Subject: Desktop multitool 3D printer for our rental fleet

Dear design office,

We rent workshop machines to schools, colleges and maker spaces. We want a three-axis desktop multitool 3D printer with a dual mixing head that blends two filaments through one nozzle, a heated glass table, and clear covers on all four sides. We will take 600 a year. They go out for a term at a time, are carried between rooms, and are used by people with ten minutes' instruction.

It must make pieces of 200 x 200 x 150 mm with the covers shut, and move at 100 mm/s or more in the plane of the table. The nozzle must reach 250 °C and the table 100 °C. It runs from 230 V and may draw 280 W. Staff change the head in five minutes; other heads, up to 1 kg, will follow for engraving. The table carries 2 kg of work. Whatever head is fitted, the machine finds the table's height itself, and nothing may sink when the power fails.

Each bench place is 600 mm wide and 600 mm deep, with 750 mm of height for the machine with its spools. Without spools it may weigh 18 kg. Spools are 200 mm across and 53 mm wide, with a 52 mm bore, and weigh 0.7 kg full; the filament is 1.75 mm. We use ordinary C14 mains leads, USB-B, Ethernet and memory cards.

We need a stop button at the front, earthed metalwork, covers that stay up by themselves, and a machine that knows when a cover is open.

Your maker should be a normal machine builder: an assembly floor, and suppliers for castings, moulding, printing, wiring, circuit boards, machining, forming, extrusion, welding, sheet metal and coating.

Regards,
Head of Equipment

**Design reasoning**

**What the brief turns into**

The table with its glass weighs about 1.6 kg, so Y moves 3.6 kg with the heaviest work. I allow 2 kg for carriage and head on X. The gantry with its head comes to under 4 kg, which the Z axis must hold without power. Bench depth is the tight dimension.

**Design decisions**

1. **The table runs fore and aft, the gantry rises, the head crosses it.**
   - A 254 mm table with 250 mm of travel sweeps 504 mm. The shut covers measure 514 mm outside, so the bench place is enough.
   - A head moving in both directions over a table that only sinks would be shallower. But Y would then carry the X motor and rods too, and the work would stay deep inside. Here the table brings it 125 mm forward.
   - A one-sided arm loses on stiffness. Two 10 mm steel rods of 332 mm span, at 10 N each, sag 10 x 332³ / (48 x 205,000 x 491) = 0.08 mm when held at both ends. As an arm they would drop 16 times as much.

2. **Triangular sides, stiffened by the bands.**
   - Each side is a 4 mm aluminium triangle with 42 mm legs, which take fore-and-aft pushes mainly along their length. Upright legs would take them in bending.
   - Sideways, a bare leg is weak: 42 x 4³ / 12 = 224 mm⁴. The 3 mm band round each side is 36 mm wide at its waist: 3 x 36³ / 12 = 11,664 mm⁴. So the band is structure as well as trim.
   - The screen's window leaves strips of only 12 and 11 mm in the right band. Alone they give 3 x (12³ + 11³) / 12 = 765 mm⁴, so the sway at that front corner must be worked out, and the window framed if it is too much.

3. **Two belts a side-to-side or fore-and-aft axis, one motor each.** Double-shaft steppers drive a belt on each side of the load, so it is not pulled askew. The 44-tooth pulleys have a 14 mm pitch radius.

| Axis | Holding force | Running, at three quarters | Acceleration available |
|---|---|---|---|
| X | 0.45 / 0.014 = 32 N | 24 N | 24 / 2 = 12 m/s² |
| Y | 0.55 / 0.014 = 39 N | 29 N | 29 / 3.6 = 8 m/s² |

   - Both are rated at 120 mm/s. Encoders on the motor shafts catch lost steps.
   - The Y motor stands in an opening in the deck. The Y carriage is cut away at both ends, so it passes the motor.

4. **Screws lift the gantry and hold it.** Tr8 x 2 screws are the shafts of two steppers under the deck. At 30% efficiency each gives 2π x 0.3 x 0.36 / 0.002 = 339 N; I rate the pair at 400 N against 40 N of weight. The thread rises only 5.2°, so it should hold by friction. Belts would need a brake.

5. **The table feels the nozzle.** A sensor on the head would have to be repeated on every head. Instead each table post stands on a tongue of the Y carriage, 16 x 3 mm, with a strain gauge 21 mm from the post. A 5 N touch gives 1.25 x 21 / 24 = 1.1 MPa, or 16 microstrain. That is small, so the amplifier zeroes itself before each touch. The table sits on four magnets in radial slots, so it can grow when hot and lifts off for cleaning.

6. **Two filaments, one nozzle.**
   - Each feed motor sits on a sprung lever. The 41 N spring acts 47.3 mm from the pivot and the nip is at 27 mm, so the nip sees 72 N.
   - Each stainless heat break has a neck 3 mm across and 3 mm long with a 2 mm bore: 0.003 / (16 x 3.9 x 10⁻⁶) = 48 K/W. With 200 K across it, 4 W leaks into the finned feed body, which a fan cools.
   - Both melts meet in a cross channel in the heater block.
   - The head hooks on a pin and closes with one screw.

7. **Covers that follow the swept work.** Front and rear covers are one PETG shape, curved to stay inside the bench depth. At 150 mm above the glass the front wall's inside is about 220 mm from the nozzle, so 200 mm work passes. Magnets in the pivot blocks hold a cover open at 80° with an estimated 1.2 N m against its 0.7 N m. With a sensor on the front cover alone, the rear one could stand open unnoticed. So each has a reed switch on the deck, and the main board joins the two in series.

8. **Power below, moving leads each with their own path.**
   - A tray under the deck holds the 24 V 350 W supply and the main board.
   - A drag chain serves the gantry, a flat ten-core cable the table, and a plugged harness the head.
   - The stop button drops a relay that feeds drivers and heaters. On the tray's own front it would sit 64 mm behind the front cover's face and below its edge, hard to see from above. So a bent 3 mm bracket under the tray carries it forward of that face, leaning 30° back.

**How each family is made at 600 a year**

- Frames, deck, top plate, bands, cheeks and the stop button's bracket: laser-cut 5052 aluminium. There is no tooling, and tabs locate the plates. The bands are also rolled, and the bracket is bent.
- Gantry and motor brackets: 2 mm stainless 304, cut and bent.
- Covers: vacuum-formed from 3 mm PETG, with 3° of draft; walls come out near 2.1 mm. One tool serves front and rear.
- Carriage, end blocks and feed body: milled 6061. Both rod or bushing seats are cut in one set-up, so they stay parallel.
- Pivot blocks: moulded ABS, 1,200 of each hand a year, drawn in one direction.
- Nose, cap and fan guards: printed ABS. The hollow blower duct is sintered nylon, which needs no supports inside.
- Z nuts: turned acetal.
- Bought: size 9 rails, 10 mm shafts and ball bushings, steppers, belts, pulleys, fans, supply, screen, glass and heater mat.

**Order of assembly**

1. Fit rails, Y motor, tensioner, belts and Y carriage to the deck.
2. Slide on the left frame, the top plate and the right frame; tighten into captive nuts.
3. Build the gantry on the bench and pass it through the frame windows.
4. Drop in the Z rods through collars and bushings. Screw the Z motors up into their nuts.
5. Fit the chain, then the loaded tray from below; its leads are long enough to plug first.
6. Add spool arms, bands with side covers, and feet.
7. Set on the table, hook in the head, fit the blower, hang the covers, lay in the spools.

For service, the table, head and blower unplug, and the tray comes down on four screws.

**Check against the brief**

| Target | Verdict |
|---|---|
| 200 x 200 x 150 mm, covers shut | Missed, because of the head's cable. Travel is 235 x 250 x 165 mm and the covers clear the piece. But the cable leaves its socket only 120 mm above the glass, and with the head at the left the rear cover bends it down to about 80 mm above the glass, some 200 mm behind the nozzle, where tall work can touch it. The socket must go higher, on a bracket from the left frame that holds the plug behind the head, because the leg itself leans into the head's path. The loop must be worked out to stay above the work, up to its full 150 mm, and clear of the feed motors |
| 100 mm/s | Met: 120 mm/s, only 1.4 turns a second at 88 mm a turn |
| 250 °C and 100 °C | To be tested. The table loses about 100 W at 100 °C (10 W/m²K, both faces) against a 140 W mat |
| 230 V, 280 W | To be tested. Heaters and fans take 185 W |
| Head change in five minutes | To be tested: one screw, a hook and plugs |
| Heads of 1 kg, work of 2 kg | Met by the drives, as above, and by the table: with all the work over one tongue, 23 x 27 / 24 = 26 MPa against about 190 MPa for 5052 to yield. Engraving forces are still to be worked out |
| Finds table height with any head | To be tested, at 16 microstrain |
| Nothing sinks without power | To be tested: it holds while thread friction exceeds 0.09 |
| 600 x 600 mm, 750 mm high | Met with the covers shut: 520 x 536 mm with the stop button's bracket, which reaches 279 mm from the middle, and 643 mm over the spools. Missed with the front or rear one open: it reaches 403 mm from the middle, 103 mm past the place. On its way up the cover's edge swings out to 31 + 407 = 438 mm, so I ask you: can 140 mm be kept free before and behind each place? |
| 18 kg | Met: frame, bands and tray 5.2 kg, covers 2, gantry and head 2.8, table 1.6, Z drives and rods 1.2, supply 0.8 and about 2.5 of smaller parts and leads make 16 kg, though my budget was 14 kg |
| Spools, filament, leads, cards | Met: a 12 mm axle for the 52 mm bores, 2 mm ways for the filament, C14, USB-B and Ethernet sockets. The card slot takes microSD only: is that what you use? |
| Stop button at the front | Met: its middle is 267 mm forward, past the front cover's 257 mm, and it faces forward, tilted 30° up |
| Earthed metalwork | To be tested: studs, threads and the screw seats of the tray and the stop button's bracket are masked from anodising |
| Covers stay up | To be tested |
| Knows when a cover is open | Met: front and rear covers each have a reed switch and magnet, and either one breaks the circuit. The side covers are screwed on |
| Blends two filaments | To be tested: the melts only meet in a 2.2 mm channel and may leave in stripes; a static mixer would then have to go in |
| Carried between rooms | Not shown: no handles are drawn, and only magnets hold the table down. Grips and a lock for the table must be added |
| Ten minutes' instruction | To be tested with new users |

Other trade-offs:

- The full 250 mm length fits under shut covers only to about 40 mm high.
- One cover opens at a time, and the spools come off before the rear one opens.
- Both Z motors share a driver, so they cannot level the gantry separately.
- Opening a feed nip takes about 36 N, which is stiff for small hands. A longer finger tab must be tried before release.

I have yet to draw the higher socket, so the model that follows lacks it. I will not release it until the socket is in.

design.py (build123d, millimetres) builds the pieces and their assembly, and ends with product, the parts list, where each made piece names the folder of its shop programs. Its other words: bodies: what moves as one, the first standing still; joins: how the copies of a body hold; joints: a tree, each at 0 in the pose drawn; stops: copies that meet at the end of a range; couples: gears, screws, belts and cables; followers: pushed along until they touch; springs: their two ends; cables: drawn only; order: each copy with the way it comes from, and how far; show: about six seconds of the product at work; prop: only held or worked on; slings: cloth or cord fast to two bodies; carries: the load of its use; yearly: how many are made in a year; spec: the ratings, loads, sizes and flows of such a product; drives: what moves each axis; tools: tool points with their payload. Part 1 of 5:

FILE: design.py
"""Three-axis multitool 3D printer with a dual mixing extruder, a heated glass table and four clear covers."""

import math
from functools import cache

from build123d import *


SIN60, COS60, TAN60 = math.sqrt(3) / 2, 0.5, math.sqrt(3)
CLEAR = {2: 2.4, 2.5: 2.9, 3: 3.4, 4: 4.5, 5: 5.5}  # clearance holes
PITCH = {2: 0.4, 2.5: 0.45, 3: 0.5, 4: 0.7, 5: 0.8, 6: 1, 8: 2}
SINK_M3, EDGE = 6.8, 0.4  # a countersink, and the chamfer of turned edges
SIDES = (1, -1)

# Frame: two equilateral triangles with round corners
PLATE, SHEET, STEEL, THICK_STEEL = 4, 3, 2, 3  # thick and thin aluminium, thin and thick stainless
CLINCH_HOLE = 4.2  # for self-clinching M3 nuts and standoffs
FRAME_X = 150  # inner faces
FRAME_OUT = FRAME_X + PLATE
SIDE, BASE_Z, LOBE_R, TOP_R = 560, 15, 50, 55
LEG, WINDOW_R = 42, 35
DECK_Z, DECK_Y = 70, 243
DECK_UNDER = DECK_Z - PLATE
TAB_Y, TAB_W, SILL_TAB_Y = 212, 20, 94
DECK_SCREW_Y, NUT_SEAT, NUT_SLOT = 165, 7, 12.5
DECK_HOLES = ((61, -150, 5), (65, -180, 7))  # in pairs beside the rails: x, y, across
EAR_W, EAR_X, CHAIN_EAR = 48, 220, (188, 64)
TOP_Z, TOP_Y, TOP_SLOT = 403, 48, (242, 56)
HEAD_SLOT = (278, 20, 3)  # lets the outer filament and the finger tabs through at the ends of X
TONGUE_W, TONGUE_X, TOP_SCREW_Y = 26, 178, 21

# Bands
BAND_INSET, BAND_X, WAIST_X = 5, 254, 190
SCALLOP_R, BLEND_R = 270, 35
BAND_FLOOR = BASE_Z + BAND_INSET + SHEET
BLOCK = (12, 30, 10)  # from the frame, along it, deep
BLOCK_PITCH, BLOCK_SCREW, BLOCK_S = 18, 7, 130
FOOT_X, FOOT_Y, FOOT_D = 174, 167, 36
FOOT_BLOCK, FOOT_PITCH = (28, 30, 12), 16
STRAP_X, STRAP_S = 245, 178
SCREEN_X, SCREEN_S = 204.5, -138
BEZEL, SCREEN_VIEW, SCREEN_GLASS, SCREEN_HOLES = (99, 90), (70, 53), (77, 61), (79, 71)

# Side covers. Rows: y and z at the rim, y and z at the face, and how long the wall keeps the rim's shape
SIDE_RIM_X, SIDE_FACE_X, SIDE_EDGE_R, SIDE_WALL, SIDE_DRAFT = 184, 260, 7, 2.2, 3
SIDE_ROWS = [(0, 23, 0, 94, 6), (35, 23, 36, 92, 6), (70, 23, 72, 86, 6), (110, 23, 115, 69, 6), (140, 23, 145, 52, 6), (170, 23.5, 168, 38, 4), (196, 25, 192, 30, 2),
             (220, 39, 214, 41, 2), (229, 66, 224, 66, 2), (213, 99, 207, 99, 2), (193, 134, 168, 121, 1.8), (172, 170, 122, 152, 1.9), (148, 212, 83, 196, 2),
             (121, 258, 56, 250, 2), (92, 309, 42, 306, 2), (69, 349, 38, 348, 2.5), (56, 372, 37, 371, 2), (43, 388, 31, 384, 2), (24, 392, 17, 388, 1), (0, 392, 0, 388, 1)]
SIDE_SCREW_X, SIDE_SCREW_Y, SIDE_STRAP_Z, RUBBER = 208, 135, 390, 1.5

# Front and rear covers: a crown of two arcs between two drafted cheeks
CROWN_Y, CROWN_Z, CROWN_R, CROWN_TURN, BROW_R = 257, 80, 480, 36, 200
COVER_FOOT_Z, COVER_GAP, COVER_X, COVER_DRAFT, COVER_EDGE_R, COVER_WALL = 74, 21, 149.5, 3, 12, 2.1
PIVOT_Y, PIVOT_Z, PIVOT_D, COVER_OPEN = 31, 412, 6, 80
PIVOT_BLOCK_X, PIVOT_HUB, PIVOT_WALL, PIVOT_ROOF, MOULD_DRAFT = (120.2, 135), 13, 3.2, 4, 0.75
CHEEK_BOSS, PIVOT_BORES = 8.6, (PIVOT_D + 0.2, 4)
HOLD_X, HOLD_ARM, HOLD_D, HOLD_T = 128.5, 13, 12, 8  # the magnets that hold each cover open
CATCH_X, CATCH_Z, REED_X, REED_MAGNET_X = 126, 83, -100, -109  # the magnet faces one end of the reed, not its dead middle
COVER_STRAY = 0.2  # a formed wall comes out up to this much thicker
COVER_BOSS = (18, 5, 0.8)  # across, high, chamfer
COVER_SCREW_X, COVER_SCREW_ANGLES = 129, (16, 28)  # degrees down the brow from its top

# Spool holder
AXLE_Y, AXLE_Z, AXLE_D, AXLE_GROOVE_D, AXLE_L = 147, 563, 12, 8, 322
AXLE_GROOVE = (FRAME_OUT - 0.5, FRAME_OUT + PLATE + 0.5)
ARM_L, ARM_SCREWS = 215, 28
SPOOL_D, SPOOL_W, SPOOL_BORE, SPOOL_CORE, WINDING_D = 200, 53, 52, 100, 170

# Steppers and belts: NEMA 17 faces, 2 mm pitch belts on 44 teeth
NEMA17, NEMA17_HOLES, NEMA17_PILOT, SHAFT_D = 42.3, 31, 22, 5
X_MOTOR_L, Y_MOTOR_L, Z_MOTOR_L = 40, 48, 38
BELT_W, BELT_T, BELT_PITCH, PULLEY_TEETH, PULLEY_D, PULLEY_W = 6, 0.65, 2, 44, 27.5, 9  # the belt's thickness is that of its back
BELT_GROOVE, BELT_SEAT = BELT_W + 0.4, BELT_T - 0.1  # a clamp squeezes the belt's back, and so keeps its teeth in their slots
TOOTH_SLOT, CLAMP_TEETH = (1.5, 0.8), 6  # wide and deep, for the 2GT tooth; teeth held at each cut end
ENCODER, ENCODER_GAP, MAGNET_T, BOARD_T = 38, 3, 2.5, 1.6
SWITCH, SWITCH_HOLES, PLUNGER_AT, PLUNGER_OUT, PLUNGER_IN, PLUNGER_STROKE = (20, 10, 6.4), ((-4.75, -7.2), (4.75, -7.2)), -7.8, 3, 0.8, 2.4

# Y axis
Y_TRAVEL, TABLE_Y = 250, -73
RAIL_X, RAIL, RAIL_PITCH, RAIL_SCREWS = 91, (9, 440, 6.5), 20, (30, 110, 170)  # MGN9
RUNNER, RUNNER_Y, RUNNER_HOLES = (20, 29, 10), 67, (15, 10)
RAIL_STOP_Y, RAIL_SEAT, STOP_SPACER = 210, 3, 4
Y_BELT_X, Y_BELT_Z, Y_MOTOR_Y = 40, 74.5, 203
Y_MOTOR_Z = Y_BELT_Z - PULLEY_D / 2
Y_BRACKET_X, Y_BRACKET_SCREWS = (-Y_MOTOR_L / 2, 50.5, Y_MOTOR_L / 2 + STEEL), ((14, -31), (14, -46))  # motor's face, encoder, motor's back
IDLER_Y, IDLER_D, IDLER_SLOT_W = -235, 14, PULLEY_W + 0.2  # an idler's hub slips into its slot
IDLER_Z = Y_BELT_Z - IDLER_D / 2
TENSIONER_RIB_Z, TENSIONER_TRAVEL, IDLER_PIN_L, IDLER_SLOT_R = IDLER_Z - 4.5, 5, 28, 2.8
TENSIONER_Y, TENSIONER_X, TENSIONER_SCREW_X, TENSIONER_RIB_X, IDLER_LOCK_X, NOTCH_Y = (-241, -220), 65, 58, 51, 29, -225
TENSIONER_NOTCH = (5, 10, 2)  # over the tension screw: wide, long and deep
CARRIAGE_Z = DECK_Z + RUNNER[2]
BELT_BLOCK, BELT_BLOCK_HOLES, Y_CLAMP = (22, 24), 15, (22, 27, 3.5)
POST_X, POST_D, POST_H, POST_CUP, POST_CUP_D, POST_SLOT, TABLE_FOOT_H, SPIGOT = 68, 14, 14, 6, 10.1, 10.2, 4, (10.1, 3)
TONGUE_ROOT, POST_TONGUE_W, SLIT, GAUGE_Y, GAUGE = 40, 16, 3, 46, (6, 9, 0.3)  # each post stands on a sprung tongue of the Y carriage, with a gauge at its root
TABLE_SOCKET_AT, TABLE_SOCKET_SCREWS, SOCKET_ARM = (-137, -20), ((-14, -7), (-14, 7)), (9, 14)  # beside the table's left edge, where a finger reaches its latch
TABLE, GLASS_T = (250, 254), 4
TABLE_Z = CARRIAGE_Z + SHEET + POST_H + TABLE_FOOT_H
GLASS_Z = TABLE_Z + SHEET + GLASS_T

# Screws in the gantry, head, pulleys and collars are set in medium thread-locker

# Z axis. Heights on the gantry and the head count from the X rods
Z_TRAVEL, GANTRY_Z, NOZZLE_Z = 165, 174, -36
Z_DOWN, Z_PAST = GANTRY_Z + NOZZLE_Z - GLASS_Z, 1  # to the glass, and on to the stop, so that the nozzle can probe a low corner
ROD_D, ROD_X, LEAD_X, LEAD_D, LEAD_L = 10, 167, 197, 8, 300
BUSH_D, BUSH_L, FLANGE, FLANGE_T, FLANGE_HOLES = 19, 55, 30, 6, 20.5  # LM10LUU and LMK10LUU
COLLAR_D, COLLAR_H, COLLAR_Z, Z_STOP_Y = 24, 12, 104, 9.5
Z_STOP_Z, ROD_SEAT_D = COLLAR_Z + COLLAR_H + Z_DOWN + Z_PAST - GANTRY_Z, ROD_D + 0.03
NUT_D, NUT_L, NUT_FLANGE, NUT_FLANGE_T, NUT_HOLES = 11, 18, 23, 4, 17
NUT_CORE, NUT_MOUTH, NUT_ROOT, LEAD_ROOT, LEAD_FLANKS, LEAD_RUN_OUT = 6, 8.8, (8.5, 0.6), (5.5, 0.68), 30, 9  # Tr8 x 2 to ISO 2904, with 0.08 of flank play; the roots: across and wide

# X axis
X_TRAVEL, X_ROD_Y, X_ROD_END, X_BELT_Y, X_PULLEY_X = 235, 25, 186, 29, 230
END_X, END_Y, END_Z, END_FLOOR, END_SLOT = (166, 208), 35, (-12, 9), -7, 16
END_NOSE, END_FILLET = X_TRAVEL / 2 + BUSH_L / 2, 5.5
END_SCREWS, END_SCREW_Z, END_THREAD, ROD_LOCK_X = (184, 202), -8, 7.5, 175
BRACKET_END, BRACKET_Z, MOTOR_ROOF, IDLER_ROOF, ROOF_SCREWS, TENSION_Y = 251.5, (-14, 11), 33, 20, 24, 14
Z_SWITCH_Y, Z_SWITCH_SCREWS, Z_SWITCH_EDGE = -14, ((170, -21), (179.5, -21)), 1.3 + BELT_W / 2 - X_BELT_Y  # its bracket ends short of the X belt
SLED_Y, SLED_Z, SLED_WINDOW = 42, (-12, 15), (38, 27)
CLAMP_X, CLAMP_Y, DUCT_SCREW_X, DUCT_SCREW_Z = 21, 37.5, 18, -6
CLAMP_Z, CLAMP_REBATE = PULLEY_D / 2 + BELT_SEAT, CLAMP_X - 7.5
CHAIN_X, CHAIN, CHAIN_Y, CHAIN_SCREWS, CHAIN_TAB_Z = -177, (18, 12), (42, 128), (47, 57), -18

# Dual mixing head
CHEEK_X, NOSE_Y, NOSE_R, HEAD_TOP, HEAD_BACK = 10.5, -56, 46, 80, 107
HEAD_KEEL, CAP_WALL, CAP_WAY_Z, CAP_HUMP = 28, 9, 58, 3
LUG, HOOK, BOSS_X, LUG_HALF, HOOK_HALF, LUG_FILLET, HOOK_LIP = (-51, 9), (38, 20.5), CHEEK_X - 0.1, 6, 4, 3, 2
TIES = ((-50, 21), (21, 19.5), (-22, 73.5), (82, 75.3), (95, 75.3))  # nose, two spacers, cap
FEED_X, FEED_Z, FILAMENT_X, WHEEL_D = 14.25, 55, 8, 12.5
WHEEL_GROOVE = (1, 0.5)  # radius and depth; the empty nip is 1.4 wide, so that 1.75 filament lifts the lever off its stop
GEARBOX_D, GEARBOX_L, GEARBOX_PILOT, GEARBOX_HOLES, FEED_MOTOR_L, FEED_FLANGE, FEED_SHAFT_D = 28, 30, 16, 15.6, 45, 7, 6
BODY_Y, BODY_Z, BODY_X, WAIST_TOP, WAIST_BACK, INLET_SINK = (-9, 11), (22.5, 40), 24, 67, 9, 3.8
STEM_X, STEM_BACK, STEM_Z, STEM_NOTCH = 12, 7, -4, 10  # the heat sink reaches down through the carriage to the heat breaks' necks
FIN_Z, FIN_GAP, FIN_DEPTH, FAN_WAY = (-0.5, 4.5, 9.5, 25.5, 31, 36.5), 3, 5, (18, 4)  # the way for the fan's leads: height and diameter
PINCH_X, PINCH_Y, PINCH_SHIM = 3.625, 2.5, 1
GUIDE_HEAD, GUIDE_SHANK, GUIDE_HOLE, GUIDE_MOUTH = (4.8, 8), (3.17, 6), 3.2, 4.4  # across and long
LEVER_Y, LEVER_PIVOT, LEVER_TAB_X, SPRING_AT, SPRING_L, SLEEVE_L = 11.1, (18.5, 28), 15.9, (4, 75.3), 10, 8
LEVER_R, LEVER_EAR, BODY_LUG_R = 14.5, 9, LEVER_PIVOT[1] - BODY_Z[0]
FINGER_TAB, FINGER_Y, FINGER_LEAN = (14, 20.5), -8.5, 40  # wide and long, its root, and degrees rearward
PIVOT_SEAT, PIVOT_PLAY, WIDE_WASHER = 7.02, 0.1, (9, 0.8)  # a lever's bush runs through the whole depth of the feed body
BREAK_D, BREAK_Z, BREAK_TIP, BREAK_NECK, BREAK_FLATS, BREAK_LOCK_Z = 5, (-17, 13), (3.6, 1.7), (3, 3), (4, 3), 7  # tip, neck and flats: across and long
HOT_X, HOT_Y, HOT_Z, HEATER_AT, SENSOR_AT, MIXER_Z = 13, (-8.5, 11.5), (-30.5, -10.5), (7, -23.5), (-5, -19.5), -21
MIXER_D, PLUG_L, NOZZLE_L, NOZZLE_THREAD, SEAT_RING, FILAMENT_WAY = 2.2, 4, 10, 5.5, (4.9, 2.5), 2
GUARD_T, GUARD_R, GUARD_SEAT = 6.5, 3, 3.2
GUARD_SCREW, GUARD_CROWN = (0, 11.5), (5, 2)  # up the fan and out of it; where it begins to thin, and to what
NOSE_TOP, NOSE_PANEL = 38, (17, 14, 0.8)
BLOWER_SOCKET_AT, BLOWER_SOCKET = (32, 33), (8, 6)
FAN_AT, FAN_TILT, FAN, FAN_HOLES = (-35, 47), 12, 40, 32
BLOWER_AT, BLOWER_EAR, BLOWER_W = (-97, -1), (19, 21.5), 15

# Tray and electrics, but for the front apron
TRAY_T, TRAY_Z, TRAY_FRONT, TRAY_BACK, TRAY_CHAMFER = 1.5, 17, -191, 226, 11
APRON_TOP = 56  # the Y belts return over its edge
TRAY_FLOOR = TRAY_Z + TRAY_T
TRAY_BLOCK_Z, BUTTON_X, BUTTON_Z = (35, 47), 112, 42
STOP_Y, STOP_UP, STOP_WAY_Z = -278, (28, 40), 30  # the stop button's bracket: its bend; the button and the edge, up its leaning face; the way of the leads
SUPPLY, SUPPLY_AT, SUPPLY_HOLES = (115, 215, 30), (-78, -42), (50, 150)
INLET_X, INLET_Z, INLET = -80, 47, (47, 27)
EARTH_AT, DECK_EARTH_AT, TRAY_FAN_AT = ((-122, 178), (-92, 105), (-135, 100)), (-138, 135), (85, -10)  # a stud each for the inlet, the supply and the deck
BOARD, BOARD_AT, STANDOFF = (100, 170), (86, 139), 14
BOARD_HOLES = [(i * 45, y) for i in SIDES for y in (-80, -4, 67)]
BOARD_Z = TRAY_Z + STANDOFF
CARD_X, USB_X, LAN_X = -27, -9, 19
SOCKET_AT, SOCKET, SOCKET_SCREWS = (130, 228), (13, 26), 36
HARNESS_LOOP, HARNESS_BEND = ((18 - FRAME_X, 224), (58, 224), (23, 165)), 5  # the corners of the head's loop, and its bends in diameters
WIDE_WAY, WIDE_WAY_R, NARROW_WAY = (34, 14), 4, 14  # cable ways: each passes its leads' plugs, and is then lined with a strip or a split grommet
HARNESS_WAY, Z_MOTOR_WAY, SCREEN_WAY = (39, 56), (-40, 45), (-120, 48)  # y and z in a side frame
DECK_WAYS = Y_SWITCH_WAY, REED_WAY = (132, 196), (-125, -178)
RIBBON_WAY_Y, RIBBON_CLAMP_Y, RIBBON_CORES, RIBBON_T, RIBBON_Z = -40, -24, 10, 1.5, DECK_Z + 1.8  # the table's flat cable
MAINS_CLIP, HARNESS_CLIP_X, HARNESS_Y, CHAIN_LEADS_Y, CLIP_Z = (-113, 125), -112, 41, 28, 6
EDGE_PLUGS = {"head": (-50, -27), "gantry": (-50, -59), "supply": (-24, -85), "table": (24, -85)}  # their mouths, on the main board
PEG_PITCH, PEG_BACK = {"head": 22.7, "gantry": 10.7, "table": 7.7}, 4.7
PLUG_X = 44
TOP_PLUGS = {"right z": -68, "left z": -54, "y motor": -40, "stop": -28, "fan": -19, "rear reed": -11.5, "reset": 6, "reed": 15, "y switch": 24, "y encoder": 36, "screen": 50}
ENCODER_PLUG = (0, 11)


# ---------------------------------------------------------------- places and features
X, Y, Z = Vector(1, 0, 0), Vector(0, 1, 0), Vector(0, 0, 1)
TURN = Rot(0, 0, 180)
ON_TOP, BELOW = (Align.CENTER, Align.CENTER, Align.MIN), (Align.CENTER, Align.CENTER, Align.MAX)


def at(x, y, z, axis=Z, x_dir=None):
    """A place whose z runs along axis."""
    return Plane((x, y, z), x_dir=x_dir or (Y if abs(axis.X) > 0.9 else X), z_dir=axis).location


def both(*places):
    """The places, and the same turned half round the machine's upright axis."""
    return [turn * place for turn in (Pos(), TURN) for place in places]


def grid(a, b, x=0, y=0):
    return [(x + i * a / 2, y + j * b / 2) for i in SIDES for j in SIDES]


def slope(x, s, inset, side=-1):
    """A place on the front (-1) or rear (1) slope of the frame: s up from the middle of its straight, inset from its edge, z outward."""
    run = (SIDE + (LOBE_R - TOP_R) * TAN60) / 2 + s
    out = Vector(0, side * SIN60, COS60)
    return Plane(Vector(x, side * (SIDE / 2 - run * COS60), BASE_Z + run * SIN60) - out * inset, x_dir=X * -side, z_dir=out).location


def yz(place):
    return place.position.Y, place.position.Z


def block(x0, x1, y0, y1, z0, z1, mode=Mode.ADD):
    with Locations(((x0 + x1) / 2, (y0 + y1) / 2, (z0 + z1) / 2)):
        Box(abs(x1 - x0), abs(y1 - y0), abs(z1 - z0), mode=mode)


def patch(x0, x1, y0, y1, r=0, mode=Mode.ADD):
    with Locations(((x0 + x1) / 2, (y0 + y1) / 2)):
        if r:
            RectangleRounded(abs(x1 - x0), abs(y1 - y0), r, mode=mode)
        else:
            Rectangle(abs(x1 - x0), abs(y1 - y0), mode=mode)


def rod(places, d, length, mode=Mode.ADD):
    """A cylinder that stands on each place."""
    with Locations(*places):
        Cylinder(d / 2, length, align=ON_TOP, mode=mode)


def bore(places, d, depth):
    """A flat-bottomed or through hole down from each place."""
    with Locations(*places):
        Cylinder(d / 2, depth, align=BELOW, mode=Mode.SUBTRACT)


def tapped(places, d, depth):
    """A blind thread, and its core hole three pitches deeper."""
    bore(places, d, depth)
    bore(places, d - PITCH[d], depth + 3 * PITCH[d])


def trapezoid_thread(root, mouth_d, start, end):
    """A right-hand groove about z, from its root to the diameter mouth_d, a turn at each lead."""
    (root_d, wide), lead = root, PITCH[LEAD_D]
    mouth = wide + abs(mouth_d - root_d) * math.tan(math.radians(LEAD_FLANKS / 2))
    with BuildPart(mode=Mode.PRIVATE) as turn:
        with BuildLine() as path:
            Helix(lead, lead, root_d / 2)
        with BuildSketch(Plane.XZ) as section:
            Polygon((root_d / 2, -wide / 2), (root_d / 2, wide / 2), (mouth_d / 2, mouth / 2), (mouth_d / 2, -mouth / 2), align=None)
        sweep(section.sketch, path.line, is_frenet=True)
    with Locations(*[(0, 0, z) for z in range(start, end, lead)]):
        add(turn.part, mode=Mode.SUBTRACT)


def holes(points, d):
    with Locations(*points):
        Circle(d / 2, mode=Mode.SUBTRACT)


def tooth_slots(level, points, rotation=0):
    """Rows of slots for a belt's teeth, down from a level, about each point."""
    (wide, deep), along = TOOTH_SLOT, X.rotate(Axis.Z, rotation)
    with BuildSketch(mode=Mode.PRIVATE) as slots:
        with Locations(*[Vector(p) + along * BELT_PITCH * (k - (CLAMP_TEETH - 1) / 2) for p in points for k in range(CLAMP_TEETH)]):
            SlotCenterToCenter(BELT_W, wide, rotation=rotation + 90)
    extrude(Plane.XY.offset(level - deep) * slots.sketch, 2 * deep, dir=Z, mode=Mode.SUBTRACT)


def near(shapes, *points):
    """The vertices or edges that lie nearest to the points."""
    return [min(shapes, key=lambda s: (s.center() - Vector(p)).length) for p in points]


def triangle(inset, lobe_r=None, top_r=None, floor=None):
    """The frame's outline, inset all round."""
    floor = floor or BASE_Z + inset
    apex = BASE_Z + SIDE * SIN60 - 2 * inset
    with BuildSketch() as outline:
        Polygon((-(apex - floor) / TAN60, floor), ((apex - floor) / TAN60, floor), (0, apex), align=None)
        fillet(outline.vertices().group_by(Axis.Y)[0], lobe_r or LOBE_R - inset)
        fillet(outline.vertices().group_by(Axis.Y)[-1], top_r or TOP_R - inset)
    return outline.sketch


def folded(points, thickness, radius):
    """The section of a sheet that is folded along the points; the sheet lies to their left."""
    line = [Vector(p) for p in points]
    ways = [(b - a).normalized() for a, b in zip(line, line[1:])]
    lefts = [Vector(-w.Y, w.X) for w in ways]
    other = [p + (a + b) * (thickness / (1 + a.dot(b))) for p, a, b in zip(line, lefts[:1] + lefts, lefts + lefts[-1:])]
    with BuildSketch() as section:
        Polygon(*[(p.X, p.Y) for p in line + other[::-1]], align=None)
        for p, q, a, b in zip(line[1:], other[1:], ways, ways[1:]):
            inner, outer = (q, p) if a.cross(b).Z > 0 else (p, q)
            fillet(near(section.vertices(), inner), radius)
            fillet(near(section.vertices(), outer), radius + thickness)
    return section.sketch


# ---------------------------------------------------------------- frame
def band_blocks(screen):
    """Side and s of each block that carries a band."""
    return [(side, s) for side in SIDES for s in (BLOCK_S, -BLOCK_S) if not (screen and side < 0 and s < 0)]


def block_places(i):
    """Band blocks outside the right (1) or left (-1) frame, and tray blocks inside it."""
    def turned(place, toward):
        return place if place.x_axis.direction.X * toward > 0 else place * TURN

    outside = [turned(slope(i * FRAME_OUT, s, BAND_INSET + SHEET, side), i) for side, s in band_blocks(i > 0)]
    inside = [turned(at(i * FRAME_X, y, z, way), -i) for y, z, way in zip((TRAY_FRONT + TRAY_T, TRAY_BACK - TRAY_T), TRAY_BLOCK_Z, (-Y, Y))]
    return outside, inside


BLOCK_SCREWS = [at(BLOCK[0], j * BLOCK_PITCH / 2, -BLOCK[2] / 2, X) for j in SIDES]
FOOT_SCREWS = [(j * FOOT_Y + k * FOOT_PITCH / 2, BAND_FLOOR + FOOT_BLOCK[2] / 2) for j in SIDES for k in SIDES]
FOOT_BLOCK_HOLES, FOOT_THREAD = [at(0, k * FOOT_PITCH / 2, FOOT_BLOCK[2] / 2, -X) for k in SIDES], 10
ARM_FOOT = Vector(AXLE_Y - ARM_L * COS60, AXLE_Z - ARM_L * SIN60)
ARM_HOLES = [(ARM_FOOT.X + k * ARM_SCREWS / 2 * COS60, ARM_FOOT.Y - k * ARM_SCREWS / 2 * SIN60) for k in SIDES]


def side_frame(left):
    outline = triangle(0) - triangle(LEG, WINDOW_R, WINDOW_R, DECK_Z)
    with BuildPart() as part:
        with BuildSketch(Plane.YZ):
            add(outline)
            patch(-EAR_W / 2 - 0.1, (CHAIN_EAR[1] if left else EAR_W / 2) + 0.1, DECK_UNDER, DECK_Z + 1, mode=Mode.SUBTRACT)
            for j in SIDES:
                for y, top in ((SILL_TAB_Y, 1), (TAB_Y, 0.2)):
                    patch(j * y - TAB_W / 2 - 0.1, j * y + TAB_W / 2 + 0.1, DECK_UNDER, DECK_Z + top, mode=Mode.SUBTRACT)
            patch(-TONGUE_W / 2 - 0.1, TONGUE_W / 2 + 0.1, TOP_Z - PLATE, TOP_Z + 0.2, mode=Mode.SUBTRACT)
            holes([(j * y, z - PLATE / 2) for j in SIDES for y, z in ((DECK_SCREW_Y, DECK_Z), (TOP_SCREW_Y, TOP_Z))] + FOOT_SCREWS, CLEAR[4])
            holes([(j * PIVOT_Y, PIVOT_Z) for j in SIDES], 5)
            holes(ARM_HOLES, 4)
            holes([yz(p * s) for group in block_places(-1 if left else 1) for p in group for s in BLOCK_SCREWS], 3)
            if left:
                holes([(SOCKET_AT[0], SOCKET_AT[1] + k * SOCKET_SCREWS / 2) for k in SIDES], 3)
                with Locations(SOCKET_AT):
                    Rectangle(SOCKET[0] + 0.4, SOCKET[1] + 0.4, mode=Mode.SUBTRACT)
                with Locations(HARNESS_WAY):
                    RectangleRounded(*WIDE_WAY, WIDE_WAY_R, mode=Mode.SUBTRACT)
            holes([Z_MOTOR_WAY] if left else [Z_MOTOR_WAY, SCREEN_WAY], NARROW_WAY)
        extrude(amount=PLATE, dir=X)
    return part.part


@cache
def make_left_frame():
    return side_frame(left=True)


@cache
def make_right_frame():
    return side_frame(left=False)


def nut_slots(ys):
    """T-slots in both edges of a plate, for M4 screws and their nuts"""
    for i in SIDES:
        for y in ys:
            patch(i * FRAME_X, i * (FRAME_X - NUT_SLOT), y - 2.2, y + 2.2, mode=Mode.SUBTRACT)
            patch(i * (FRAME_X - NUT_SEAT), i * (FRAME_X - NUT_SEAT - 3.6), y - 3.6, y + 3.6, mode=Mode.SUBTRACT)


Y_SWITCH = at(107, RAIL_STOP_Y - 3.5 + PLUNGER_OUT - PLUNGER_IN, DECK_Z + SWITCH[2], -Z)
REED = at(REED_X, -236, DECK_Z)
REEDS = both(REED)  # for the front and the rear cover
REED_HOLES = ((-7, 3.5), (7, 3.5))
CATCHES = both(*[at(i * CATCH_X, COVER_WALL + 3.05 - CROWN_Y, DECK_Z) for i in SIDES])
CATCH_SCREWS = [(k * 4, 20) for k in SIDES]
Y_BRACKETS = [at(x, Y_MOTOR_Y, Y_MOTOR_Z) for x in Y_BRACKET_X]


def spots(place, points):
    return [((p := (place * Pos(*q)).position).X, p.Y) for q in points]


@cache
def make_deck():
    with BuildPart() as part:
        with BuildSketch() as plan:
            RectangleRounded(2 * FRAME_X, 2 * DECK_Y, 12)
            Rectangle(2 * EAR_X, EAR_W)
            patch(-CHAIN_EAR[0], 0, 0, CHAIN_EAR[1])
            fillet([v for v in plan.vertices() if abs(v.X) > FRAME_OUT], 4)
            with Locations(*[(0, j * y) for j in SIDES for y in (SILL_TAB_Y, TAB_Y)]):
                Rectangle(2 * FRAME_OUT, TAB_W)
            nut_slots([j * DECK_SCREW_Y for j in SIDES])
            patch(-TENSIONER_RIB_X - 1, TENSIONER_RIB_X + 1, -DECK_Y - 5, NOTCH_Y, 2, Mode.SUBTRACT)
            patch(-51, 62, Y_MOTOR_Y - 23, Y_MOTOR_Y + 23, 1.5, Mode.SUBTRACT)  # the Y motor stands in this opening
            for i in SIDES:
                holes([(i * LEAD_X, 0)], NEMA17_PILOT + 0.3)
                holes(grid(NEMA17_HOLES, NEMA17_HOLES, i * LEAD_X), CLEAR[3])
                holes([(i * ROD_X, 0)], 5.3)
                holes([(i * RAIL_X, j * y) for j in SIDES for y in (*RAIL_SCREWS, RAIL_STOP_Y)] + [(i * TENSIONER_SCREW_X, sum(TENSIONER_Y) / 2)], 3)
            holes([q for p in CATCHES for q in spots(p, CATCH_SCREWS)] + [q for p in REEDS for q in spots(p, REED_HOLES)] + [(CHAIN_X, y) for y in CHAIN_SCREWS], 3)
            holes([q for p in Y_BRACKETS for q in spots(p, Y_BRACKET_SCREWS)], CLEAR[4])
            holes(spots(Y_SWITCH, SWITCH_HOLES), 2)
            holes(DECK_WAYS, NARROW_WAY)
            patch(-FRAME_OUT, TABLE_SOCKET_AT[0] + 11, RIBBON_WAY_Y - NARROW_WAY / 2, RIBBON_WAY_Y + NARROW_WAY / 2, 2, Mode.SUBTRACT)  # for the table's flat cable
            holes([DECK_EARTH_AT], 4)
            for x, y, d in DECK_HOLES:
                holes([(i * x, y) for i in SIDES], d)
        extrude(amount=PLATE)
    return part.part


@cache
def make_top_plate():
    with BuildPart() as part:
        with BuildSketch():
            RectangleRounded(2 * FRAME_X, 2 * TOP_Y, 8)
            RectangleRounded(2 * TONGUE_X, TONGUE_W, 8)
            SlotOverall(*TOP_SLOT, mode=Mode.SUBTRACT)
            RectangleRounded(*HEAD_SLOT, mode=Mode.SUBTRACT)
            nut_slots([j * TOP_SCREW_Y for j in SIDES])
            holes(grid(2 * HOLD_X, 2 * (PIVOT_Y - HOLD_ARM)), HOLD_D + 0.2)
        extrude(amount=PLATE)
        with Locations(*[(i * ROD_X, 0, PLATE) for i in SIDES]):
            CounterSinkHole(ROD_SEAT_D / 2, ROD_SEAT_D / 2 + EDGE, counter_sink_angle=90)
    return part.part


@cache
def make_block():
    """Carries a band or the tray on a side frame"""
    with BuildPart() as part:
        block(0, BLOCK[0], -BLOCK[1] / 2, BLOCK[1] / 2, -BLOCK[2], 0)
        bore(BLOCK_SCREWS, CLEAR[3], BLOCK[0])
        bore([at(BLOCK_SCREW, 0, 0)], 4, BLOCK[2])
    return part.part


@cache
def make_foot_block():
    with BuildPart() as part:
        block(0, FOOT_BLOCK[0], -FOOT_BLOCK[1] / 2, FOOT_BLOCK[1] / 2, 0, FOOT_BLOCK[2])
        tapped(FOOT_BLOCK_HOLES, 4, FOOT_THREAD)
        bore([at(FOOT_X - FRAME_OUT, 0, FOOT_BLOCK[2])], 5, FOOT_BLOCK[2])
    return part.part


@cache
def make_spool_arm():
    with BuildPart() as part:
        with BuildSketch(Plane.YZ) as plan:
            with Locations(Location((AXLE_Y, AXLE_Z), -30)):
                Polygon((-4, 0), (-13, 4 - ARM_L), (11, -ARM_L), (4, 0), align=None)
                Circle(11)
            with Locations(Location(ARM_FOOT, -60)):
                SlotCenterToCenter(ARM_SCREWS + 4, 18)
            fillet([v for v in plan.vertices() if 10 < math.hypot(v.X - AXLE_Y, v.Y - AXLE_Z) < 12 and v.Y < AXLE_Z - 6], 12)
            with Locations((AXLE_Y, AXLE_Z + 10 + 0.1)):
                SlotCenterToCenter(20, AXLE_GROOVE_D + 0.2, rotation=90, mode=Mode.SUBTRACT)
            fillet([v for v in plan.vertices() if v.Y > AXLE_Z + 9], 1.5)
            holes(ARM_HOLES, CLEAR[4])
        extrude(amount=PLATE, dir=X)
    return part.part


@cache
def make_spool_axle():
    with BuildPart() as part:
        Cylinder(AXLE_D / 2, AXLE_L)
        chamfer(part.edges().filter_by(GeomType.CIRCLE), EDGE)
        with BuildSketch(Plane.XZ):
            for i in SIDES:
                patch(AXLE_GROOVE_D / 2, AXLE_D, *[i * z for z in AXLE_GROOVE])
        revolve(axis=Axis.Z, mode=Mode.SUBTRACT)
    return part.part


STANDOFFS = [(BOARD_AT[0] + x, BOARD_AT[1] + y) for x, y in BOARD_HOLES]
STOP = at(BUTTON_X, STOP_Y + STOP_UP[0] * COS60 - SHEET * SIN60, TRAY_Z + STOP_UP[0] * SIN60 + SHEET * COS60, Vector(0, -SIN60, COS60))
STOP_SCREWS = grid(28, 22, BUTTON_X, -169)


@cache
def make_stop_bracket():
    """Lies under the tray, and holds the stop button forward of the front cover, where it is seen from above"""
    edge = (STOP_Y + STOP_UP[1] * COS60, TRAY_Z + STOP_UP[1] * SIN60)
    section = Plane.YZ.offset(BUTTON_X) * folded([(-150, TRAY_Z), (STOP_Y, TRAY_Z), edge], SHEET, SHEET)
    with BuildPart() as part:
        extrude(section, 22, both=True)
        fillet(near(part.edges(), *[(STOP * Pos(i * 22, STOP_UP[1] - STOP_UP[0], -SHEET / 2)).position for i in SIDES]), 6)
        bore([STOP], 16.2, SHEET)
        bore([at(x, y, TRAY_Z) for x, y in STOP_SCREWS], CLEAR[4], SHEET)
    return part.part


@cache
def make_tray():
    section = Plane.YZ * folded([(TRAY_FRONT, APRON_TOP), (TRAY_FRONT, TRAY_Z), (TRAY_BACK - TRAY_CHAMFER, TRAY_Z), (TRAY_BACK, TRAY_Z + TRAY_CHAMFER), (TRAY_BACK, DECK_UNDER - 0.2)], TRAY_T, TRAY_T)
    with BuildPart() as part:
        extrude(section, FRAME_X - 0.3, both=True)
        screws = [i * (FRAME_X - BLOCK_SCREW) for i in SIDES]
        bore([at(-BUTTON_X, TRAY_FRONT, BUTTON_Z, -Y)], 16.2, TRAY_T)
        bore([at(BUTTON_X, TRAY_FRONT, STOP_WAY_Z, -Y)], NARROW_WAY, TRAY_T)
        bore([at(x, y, z, way) for x in screws for y, z, way in zip((TRAY_FRONT, TRAY_BACK), TRAY_BLOCK_Z, (-Y, Y))], CLEAR[4], TRAY_T)
        with BuildSketch(Plane.XZ.offset(-TRAY_BACK)):  # IEC 60320 C14 inlet, microSD, USB-B and RJ45
            patch(INLET_X - INLET[0] / 2 - 0.1, INLET_X + INLET[0] / 2 + 0.1, INLET_Z - INLET[1] / 2 - 0.1, INLET_Z + INLET[1] / 2 + 0.1)
            for x, w, h in ((CARD_X, 15, 4), (USB_X, 14, 12.5), (LAN_X, 18, 15)):
                patch(BOARD_AT[0] + x - w / 2, BOARD_AT[0] + x + w / 2, BOARD_Z + BOARD_T - 0.5, BOARD_Z + BOARD_T + h, 1)
        extrude(amount=TRAY_T, mode=Mode.SUBTRACT)
        with BuildSketch(Plane.XY.offset(TRAY_Z)):  # fixing holes, fan grille and vents
            for points, d in ((grid(*SUPPLY_HOLES, *SUPPLY_AT), CLEAR[4]), (grid(FAN_HOLES, FAN_HOLES, *TRAY_FAN_AT), CLEAR[3]), (STANDOFFS, CLINCH_HOLE), (EARTH_AT, 4), (STOP_SCREWS, CLEAR[4])):
                with Locations(*points):
                    Circle(d / 2)
            for k, length in enumerate((22, 32, 36, 32, 22)):
                with Locations((TRAY_FAN_AT[0] + (k - 2) * 6.5, TRAY_FAN_AT[1])):
                    SlotOverall(length, 4, rotation=90)
            with Locations((-50, 140), (60, -120)):
                with GridLocations(9, 0, 8, 1):
                    SlotOverall(50, 4, rotation=90)
        extrude(amount=TRAY_T, mode=Mode.SUBTRACT)
    return part.part


def board(size, fixings, d=3.2):
    with BuildPart() as part:
        with BuildSketch():
            RectangleRounded(*size, 3)
            holes(fixings, d)
        extrude(amount=BOARD_T)
    return part.part


@cache
def make_main_board():
    with BuildPart() as part:
        add(board(BOARD, BOARD_HOLES))
        with BuildSketch():  # for the pegs of the Micro-Fit 3.0 and RJ45 sockets
            for name, pitch in PEG_PITCH.items():
                x, y = EDGE_PLUGS[name]
                with Locations([(x + PEG_BACK, y + i * pitch / 2) if x == -BOARD[0] / 2 else (x + i * pitch / 2, y + PEG_BACK) for i in SIDES]):
                    Circle(1.5)
            with Locations([(LAN_X + i * 5.7, 74) for i in SIDES]):
                Circle(3.25 / 2)
        extrude(amount=BOARD_T, mode=Mode.SUBTRACT)
    return part.part


ENCODER_HOLES = [(k * NEMA17_HOLES / 2, k * NEMA17_HOLES / 2) for k in SIDES]


@cache
def make_encoder_board():
    return board((ENCODER, ENCODER), ENCODER_HOLES)


# ---------------------------------------------------------------- bands and covers
def scallop(screen=False):
    """What is cut from one straight of a band, to leave its waist."""
    with BuildSketch() as cut:
        patch(BAND_X, BAND_X + 2 * SCALLOP_R, -300, 300)
        with Locations((WAIST_X + SCALLOP_R, 0)):
            Circle(SCALLOP_R)
        fillet([v for v in cut.vertices() if abs(v.X - BAND_X) < 0.01 and abs(v.Y) < 200], BLEND_R)
        if screen:
            top = SCREEN_S + BEZEL[1] / 2
            patch(WAIST_X - 10, BAND_X, -200, top, mode=Mode.SUBTRACT)
            fillet([v for v in cut.vertices() if abs(v.Y - top) < 0.01], 8)
    return cut.sketch


def band(screen):
    waist, waist_at_screen = scallop(), scallop(screen)
    ring = Plane.YZ.offset(FRAME_OUT) * (triangle(BAND_INSET) - triangle(BAND_INSET + SHEET))
    floor = BASE_Z + BAND_INSET
    with BuildPart() as part:
        extrude(ring, BAND_X - FRAME_OUT, dir=X)
        for place, cut in ((slope(0, 0, BAND_INSET), waist_at_screen), (slope(0, 0, BAND_INSET, 1) * Rot(0, 180, 0), waist), (at(0, 0, floor, -Z), waist)):
            extrude(Plane(place) * cut, SHEET + 1, both=True, mode=Mode.SUBTRACT)
        block(FRAME_OUT, BAND_X, -0.5, 0.5, floor, BAND_FLOOR, Mode.SUBTRACT)  # seam
        with Locations(slope(FRAME_OUT, 168, BAND_INSET, 1)):  # the spool arm passes here
            Box(2 * PLATE + 1, 38, 2 * SHEET, mode=Mode.SUBTRACT)
        bore([slope(FRAME_OUT + BLOCK_SCREW, s, BAND_INSET, side) for side, s in band_blocks(screen)], CLEAR[4], SHEET)
        bore([slope(STRAP_X, STRAP_S, BAND_INSET, side) for side in SIDES], CLEAR[4], SHEET)
        bore([at(FOOT_X, j * FOOT_Y, floor, -Z) for j in SIDES], CLEAR[5], SHEET)
        bore([at(SIDE_SCREW_X, j * SIDE_SCREW_Y, floor, -Z) for j in SIDES], CLEAR[4], SHEET)
        if screen:
            bore([slope(x, s, BAND_INSET) for x, s in grid(*SCREEN_HOLES, SCREEN_X, SCREEN_S)], CLEAR[3], SHEET)
            with Locations(slope(SCREEN_X, SCREEN_S, BAND_INSET)):
                Box(SCREEN_GLASS[0] + 0.6, SCREEN_GLASS[1] + 0.6, 2 * SHEET, mode=Mode.SUBTRACT)
    return part.part


@cache
def make_right_band():
    return band(screen=True)


@cache
def make_left_band():
    with BuildPart() as part:
        add(mirror(band(screen=False), Plane.YZ, mode=Mode.PRIVATE))
    return part.part


@cache
def side_loft():
    """The side cover's outside, with a sharp edge round its face."""
    depth = SIDE_FACE_X - SIDE_RIM_X
    draft = depth * math.tan(math.radians(SIDE_DRAFT))
    rows = SIDE_ROWS + [(-a, b, -c, d, p) for a, b, c, d, p in SIDE_ROWS[-2:0:-1]]
    steps, sections = [0], []
    for a, b in zip(rows, rows[1:] + rows[:1]):
        steps.append(steps[-1] + math.hypot(a[0] + a[2] - b[0] - b[2], a[1] + a[3] - b[1] - b[3]) / 2)
    for t in (k / 8 for k in range(9)):
        points = []
        for a, b, c, d, power in rows:
            straight = min(1, draft / math.hypot(c - a, d - b))
            share = straight * t + (1 - straight) * t**power
            points.append(Vector(SIDE_RIM_X + depth * t, a + (c - a) * share, b + (d - b) * share))
        sections.append(Wire([Edge.make_spline(points, periodic=True, parameters=steps)]))
    return Solid.make_loft(sections)


@cache
def side_room():
    """The room inside a side cover: a second loft, one wall in from the first."""
    skin = side_loft().faces().sort_by(SortBy.AREA)[-1]
    depth, count = SIDE_FACE_X - SIDE_RIM_X, 120

    def inside(u, x):
        v = (x - SIDE_RIM_X) / depth
        for _ in range(12):
            p = skin.position_at(u, v) - skin.normal_at(u, v) * SIDE_WALL
            v = min(max(v + (x - p.X) / depth, 0), 1)
        return Vector(x, p.Y, p.Z)

    levels = [SIDE_RIM_X + (depth - SIDE_WALL) * k / 8 for k in range(9)]
    solid = Solid.make_loft([Wire([Edge.make_spline([inside(k / count, x) for k in range(count)], periodic=True, parameters=list(range(count + 1)))]) for x in levels])
    return solid.fillet(SIDE_EDGE_R - SIDE_WALL, solid.faces().sort_by(Axis.X)[-1].edges())


SIDE_SCREWS = [at(SIDE_SCREW_X, j * SIDE_SCREW_Y, BAND_FLOOR + 6) for j in SIDES] + [at(STRAP_X, 0, SIDE_STRAP_Z + 1)]


@cache
def make_side_cover():
    outside = side_loft().fillet(SIDE_EDGE_R, side_loft().faces().sort_by(Axis.X)[-1].edges())
    outer, inner = outside.faces().sort_by(Axis.X), side_room().faces().sort_by(Axis.X)
    shell = Solid(Shell([Face(outer[0].outer_wire(), [inner[0].outer_wire()]), *outer[1:], *inner[1:]])).fix()
    with BuildPart() as part:
        add(shell)
        bore(SIDE_SCREWS, CLEAR[4], 7)
    return part.part


@cache
def make_cover_strap():
    """Spans the top of a band, and carries the side cover."""
    y, z = yz(slope(0, STRAP_S + 7, BAND_INSET + SHEET, 1))
    corner = y + (z - SIDE_STRAP_Z) / TAN60
    section = Plane.YZ.offset(STRAP_X) * folded([(-y, z), (-corner, SIDE_STRAP_Z), (corner, SIDE_STRAP_Z), (y, z)], STEEL, STEEL)
    with BuildPart() as part:
        extrude(section, 7, both=True)
        bore([slope(STRAP_X, STRAP_S, BAND_INSET + SHEET, side) for side in SIDES], CLEAR[4], STEEL)
        bore([at(STRAP_X, 0, SIDE_STRAP_Z + STEEL)], CLEAR[4], STEEL)
    return part.part


@cache
def make_bezel():
    with BuildPart() as part:
        with BuildSketch():
            RectangleRounded(*BEZEL, 7)
            RectangleRounded(*SCREEN_VIEW, 1, mode=Mode.SUBTRACT)
            holes(grid(*SCREEN_HOLES), CLEAR[3])
        extrude(amount=2)
    return part.part


CROWN_CENTRE = Vector(0, CROWN_R - CROWN_Y, CROWN_Z)
BROW_CENTRE = CROWN_CENTRE + (-Y).rotate(Axis.X, -CROWN_TURN) * (CROWN_R - BROW_R)
COVER_FOOT = Vector(0, CROWN_CENTRE.Y - math.sqrt(CROWN_R**2 - (CROWN_Z - COVER_FOOT_Z) ** 2), COVER_FOOT_Z)
COVER_HEAD = Vector(0, -COVER_GAP, BROW_CENTRE.Z + math.sqrt(BROW_R**2 - (COVER_GAP + BROW_CENTRE.Y) ** 2))
COVER_RIM = Plane(COVER_FOOT, x_dir=X, z_dir=X.cross(COVER_HEAD - COVER_FOOT))  # the shut front cover's rim lies in this plane


def brow(x, angle, inset=0.0):
    """A place on the shut front cover, so many degrees down from the top."""
    out = Z.rotate(Axis.X, angle)
    return Plane(BROW_CENTRE + X * x + out * (BROW_R - inset), x_dir=X, z_dir=out).location


@cache
def cover_body(wall=0.0, past=0.0):
    """The front cover as a solid on its rim, or with wall the room inside it."""
    def point(centre, radius, angle):
        p = COVER_RIM.to_local_coords(centre + (-Y).rotate(Axis.X, -angle) * (radius - wall))
        return p.Y, p.Z

    half, lean = COVER_X - wall, math.tan(math.radians(COVER_DRAFT))
    with BuildPart() as body:
        with BuildSketch(Plane.YZ):
            with BuildLine():
                low = ThreePointArc(*[point(CROWN_CENTRE, CROWN_R, a) for a in (-8, 15, CROWN_TURN)])
                high = ThreePointArc(*[point(BROW_CENTRE, BROW_R, a) for a in (CROWN_TURN, 60, 100)])
                Line(high @ 1, low @ 0)
            make_face()
        extrude(amount=COVER_X + 10, both=True)
        with BuildSketch(Plane.XZ):
            Polygon((-half - 80 * lean, -80), (half + 80 * lean, -80), (half - 100 * lean, 100), (100 * lean - half, 100), align=None)
        extrude(amount=600, both=True, mode=Mode.INTERSECT)
        fillet([e for e in body.edges() if e.geom_type != GeomType.LINE], COVER_EDGE_R - wall)
        split(bisect_by=Plane.XY.offset(-past), keep=Keep.TOP)
    return body.part


def cheek_screw(i):
    """A place on the shut front cover's right (1) or left (-1) cheek."""
    y, z = -68, 401
    return at(i * (COVER_X + COVER_STRAY - COVER_RIM.to_local_coords(Vector(0, y, z)).Z * math.tan(math.radians(COVER_DRAFT))), y, z, X * i)


def cover_screws(i):
    return [brow(i * COVER_SCREW_X, a) for a in COVER_SCREW_ANGLES] + [cheek_screw(i)]


OPENED = Pos(0, -PIVOT_Y, PIVOT_Z) * Rot(COVER_OPEN, 0, 0) * Pos(0, PIVOT_Y, -PIVOT_Z)  # brings a place on the open cover back to the shut one


def hold_magnet(i):
    """Where an open cover's magnet meets the one in the top plate."""
    return at(i * HOLD_X, HOLD_ARM - PIVOT_Y, TOP_Z)


@cache
def make_cover():
    outside, inside = cover_body(), cover_body(COVER_WALL, 1)
    with BuildPart() as part:
        add(outside)
        add(inside, mode=Mode.SUBTRACT)
        bore([COVER_RIM.location.inverse() * p * Pos(0, 0, 1) for i in SIDES for p in cover_screws(i)], CLEAR[3], 5)
    return part.part


@cache
def pivot_outline():
    """A pivot block's section at its rim: under the brow, on the top plate when shut, and with its back on it when open."""
    def back(along, deep=0):
        return yz(OPENED * Pos(0, along - PIVOT_Y, TOP_Z + deep))

    heel, toe, relief, behind = HOLD_ARM - HOLD_D / 2 - PIVOT_WALL, HOLD_ARM + HOLD_D / 2 + PIVOT_WALL, 4, HOLD_T + 2.8  # the finger tabs pass in the relief
    with BuildSketch() as outline:
        Polygon(back(heel), back(toe), back(toe + 1, relief), back(40, relief), (-104, 460), (-104, 406), (-92, 406), (-78, 395.5), (-58, 395.5), (-51, TOP_Z), (-42, TOP_Z), (-PIVOT_Y, PIVOT_Z - 5), back(heel, 5), align=None)
        with Locations((BROW_CENTRE.Y, BROW_CENTRE.Z)):
            Circle(BROW_R - COVER_WALL - 0.02, mode=Mode.INTERSECT)
        with Locations((-PIVOT_Y, PIVOT_Z)):
            Circle(PIVOT_HUB / 2 + 0.3)
    with BuildSketch() as pocket:
        Polygon(back(0, behind), back(toe, behind), back(toe + 1, relief + PIVOT_WALL), back(40, relief + PIVOT_WALL), (-101, 460), (-101, 409), (-90.8, 409), (-76.8, 398.5), (-59.3, 398.5),
                (-52.3, 406), (-42.6, 406), (-PIVOT_Y, 410.5), align=None)
        holes([(-PIVOT_Y, PIVOT_Z)], PIVOT_HUB)
        holes([yz(cheek_screw(1))], CHEEK_BOSS + 0.2)
        with Locations((BROW_CENTRE.Y, BROW_CENTRE.Z)):
            Circle(BROW_R - COVER_WALL - PIVOT_ROOF, mode=Mode.INTERSECT)
        fillet(pocket.vertices(), 0.6)
    with BuildSketch() as seat:
        Polygon(*[back(HOLD_ARM + k * (HOLD_D / 2 + 0.2), deep) for k, deep in ((-1, -2), (1, -2), (1, HOLD_T + 0.1), (-1, HOLD_T + 0.1))], align=None)
    return outline.sketch, pocket.sketch, seat.sketch


def pivot_holes():
    """The ends of the hub and of the boss for the cheek's screw."""
    return at(FRAME_X - 0.3, -PIVOT_Y, PIVOT_Z, X), cheek_screw(1) * Pos(0, 0, -COVER_WALL - 0.4)

@cache
def pivot_wedge():
    """A pivot block's drafted outside."""
    (floor, rim), outline = PIVOT_BLOCK_X, pivot_outline()[0]
    with BuildPart() as wedge:
        extrude(Plane.YZ.offset(rim) * outline, floor - rim)
        draft(wedge.faces().sort_by(Axis.X)[1:-1], Plane.YZ.offset(rim), -MOULD_DRAFT)
    return wedge.part


@cache
def pivot_moulding():
    """A cup that opens toward the cover's cheek, with a seat for the magnet in its back."""
    (floor, rim), wedge = PIVOT_BLOCK_X, pivot_wedge()
    pocket, seat = [Plane.YZ.offset(rim) * sketch for sketch in pivot_outline()[1:]]
    with BuildPart() as part:
        add(wedge)
        extrude(pocket, floor + PIVOT_WALL - rim, taper=MOULD_DRAFT, mode=Mode.SUBTRACT)
        extrude(seat, HOLD_X - HOLD_D / 2 - 0.1 - rim, taper=MOULD_DRAFT, mode=Mode.SUBTRACT)
        for place, d, cored in zip(pivot_holes(), (PIVOT_HUB - 0.2, CHEEK_BOSS), (5.3, 3.1)):
            with BuildSketch(Plane.YZ.offset(rim)):
                with Locations(yz(place)):
                    Circle(d / 2)
            extrude(amount=place.position.X - rim, taper=MOULD_DRAFT)
            with Locations(place):
                Cone(cored / 2, cored / 2 + 0.35, place.position.X - floor, align=BELOW, mode=Mode.SUBTRACT)
    return part.part


@cache
def make_right_pivot_block():
    moulding = pivot_moulding()
    with BuildPart() as part:
        add(moulding)
        bore(cover_screws(1)[:2], 4, COVER_WALL + PIVOT_ROOF + 1)
        for place, d in zip(pivot_holes(), PIVOT_BORES):
            bore([place], d, 40)
    return part.part


@cache
def make_left_pivot_block():
    right = make_right_pivot_block()
    with BuildPart() as part:
        add(mirror(right, Plane.YZ, mode=Mode.PRIVATE))
    return part.part


@cache
def make_cover_boss():
    with BuildPart() as part:
        Cylinder(COVER_BOSS[0] / 2, COVER_BOSS[1], align=ON_TOP)
        chamfer(part.edges().filter_by(GeomType.CIRCLE).sort_by(Axis.Z)[-1], COVER_BOSS[2])
        with Locations((0, 0, COVER_BOSS[1])):
            CounterSinkHole(CLEAR[3] / 2, SINK_M3 / 2, counter_sink_angle=90)
    return part.part


@cache
def make_catch():
    """The steel angle that a shut cover's magnet lies on"""
    section = Plane.YZ * folded([(0, 19), (0, 0), (25, 0)], STEEL, STEEL)
    with BuildPart() as part:
        extrude(section, 8, both=True)
        bore([at(x, y, STEEL) for x, y in CATCH_SCREWS], CLEAR[3], STEEL)
    return part.part


# ---------------------------------------------------------------- Y axis and table
def motor_face(d=CLEAR[3]):
    """A NEMA 17 face: pilot and four screws."""
    Circle(NEMA17_PILOT / 2 + 0.15)
    with Locations(*grid(NEMA17_HOLES, NEMA17_HOLES)):
        Circle(d / 2)


@cache
def make_y_bracket():
    """Hangs under the deck, at both ends of the Y motor and once more for its encoder"""
    under, half = DECK_UNDER - Y_MOTOR_Z, 21
    section = Plane.XZ.offset(25) * folded([(22, under), (-STEEL, under), (-STEEL, -half)], STEEL, STEEL)
    with BuildPart() as part:
        extrude(section, 28, dir=-Y)
        with BuildSketch(Plane.YZ):
            RectangleRounded(2 * half, 2 * half, 3)
            patch(-30, -half + 5, -half, under - 2 * STEEL)
        extrude(amount=STEEL, dir=-X)
        with BuildSketch(Plane.YZ):
            motor_face()
        extrude(amount=STEEL, dir=-X, mode=Mode.SUBTRACT)
        bore([at(x, y, under) for x, y in Y_BRACKET_SCREWS], CLEAR[4], STEEL)
    return part.part


TENSIONER_SLOTS = [(i * TENSIONER_SCREW_X, sum(TENSIONER_Y) / 2) for i in SIDES]
IDLER_PIN_HOLES = [at(i * TENSIONER_RIB_X, IDLER_Y, IDLER_Z, X * i) for i in SIDES]


def tensioner_plan():
    with BuildSketch() as plan:
        with Locations((0, sum(TENSIONER_Y) / 2)):
            SlotOverall(2 * TENSIONER_X, TENSIONER_Y[1] - TENSIONER_Y[0])
    return plan.sketch


@cache
def make_y_tensioner():
    front, top, plan = TENSIONER_Y[0], DECK_Z + SHEET, tensioner_plan()
    with BuildPart() as part:
        extrude(Plane.XY.offset(DECK_Z) * plan, SHEET)
        block(-TENSIONER_RIB_X, TENSIONER_RIB_X, front, 2 * IDLER_Y - front, TENSIONER_RIB_Z, DECK_Z)
        with BuildSketch(Plane.XY.offset(top)):
            with Locations(*TENSIONER_SLOTS):
                SlotCenterToCenter(TENSIONER_TRAVEL, CLEAR[3], rotation=90)
            for i in SIDES:
                patch(i * Y_BELT_X - IDLER_SLOT_W / 2, i * Y_BELT_X + IDLER_SLOT_W / 2, front - 5, NOTCH_Y, IDLER_SLOT_R)
        extrude(amount=-20, mode=Mode.SUBTRACT)
        with BuildSketch(Plane.XY.offset(top)):
            with Locations((0, front)):
                SlotOverall(2 * TENSIONER_NOTCH[1], TENSIONER_NOTCH[0], rotation=90)
        extrude(amount=-TENSIONER_NOTCH[2], mode=Mode.SUBTRACT)
        bore(IDLER_PIN_HOLES, 4.02, IDLER_PIN_L + 2)
        bore([at(i * IDLER_LOCK_X, IDLER_Y, top) for i in SIDES], 3, top - IDLER_Z)
        bore([at(0, front, IDLER_Z, -Y)], 3, 2 * (IDLER_Y - front))
    return part.part


BELT_BLOCK_SCREWS = [(i * Y_BELT_X + k * BELT_BLOCK_HOLES / 2, 0) for i in SIDES for k in SIDES]
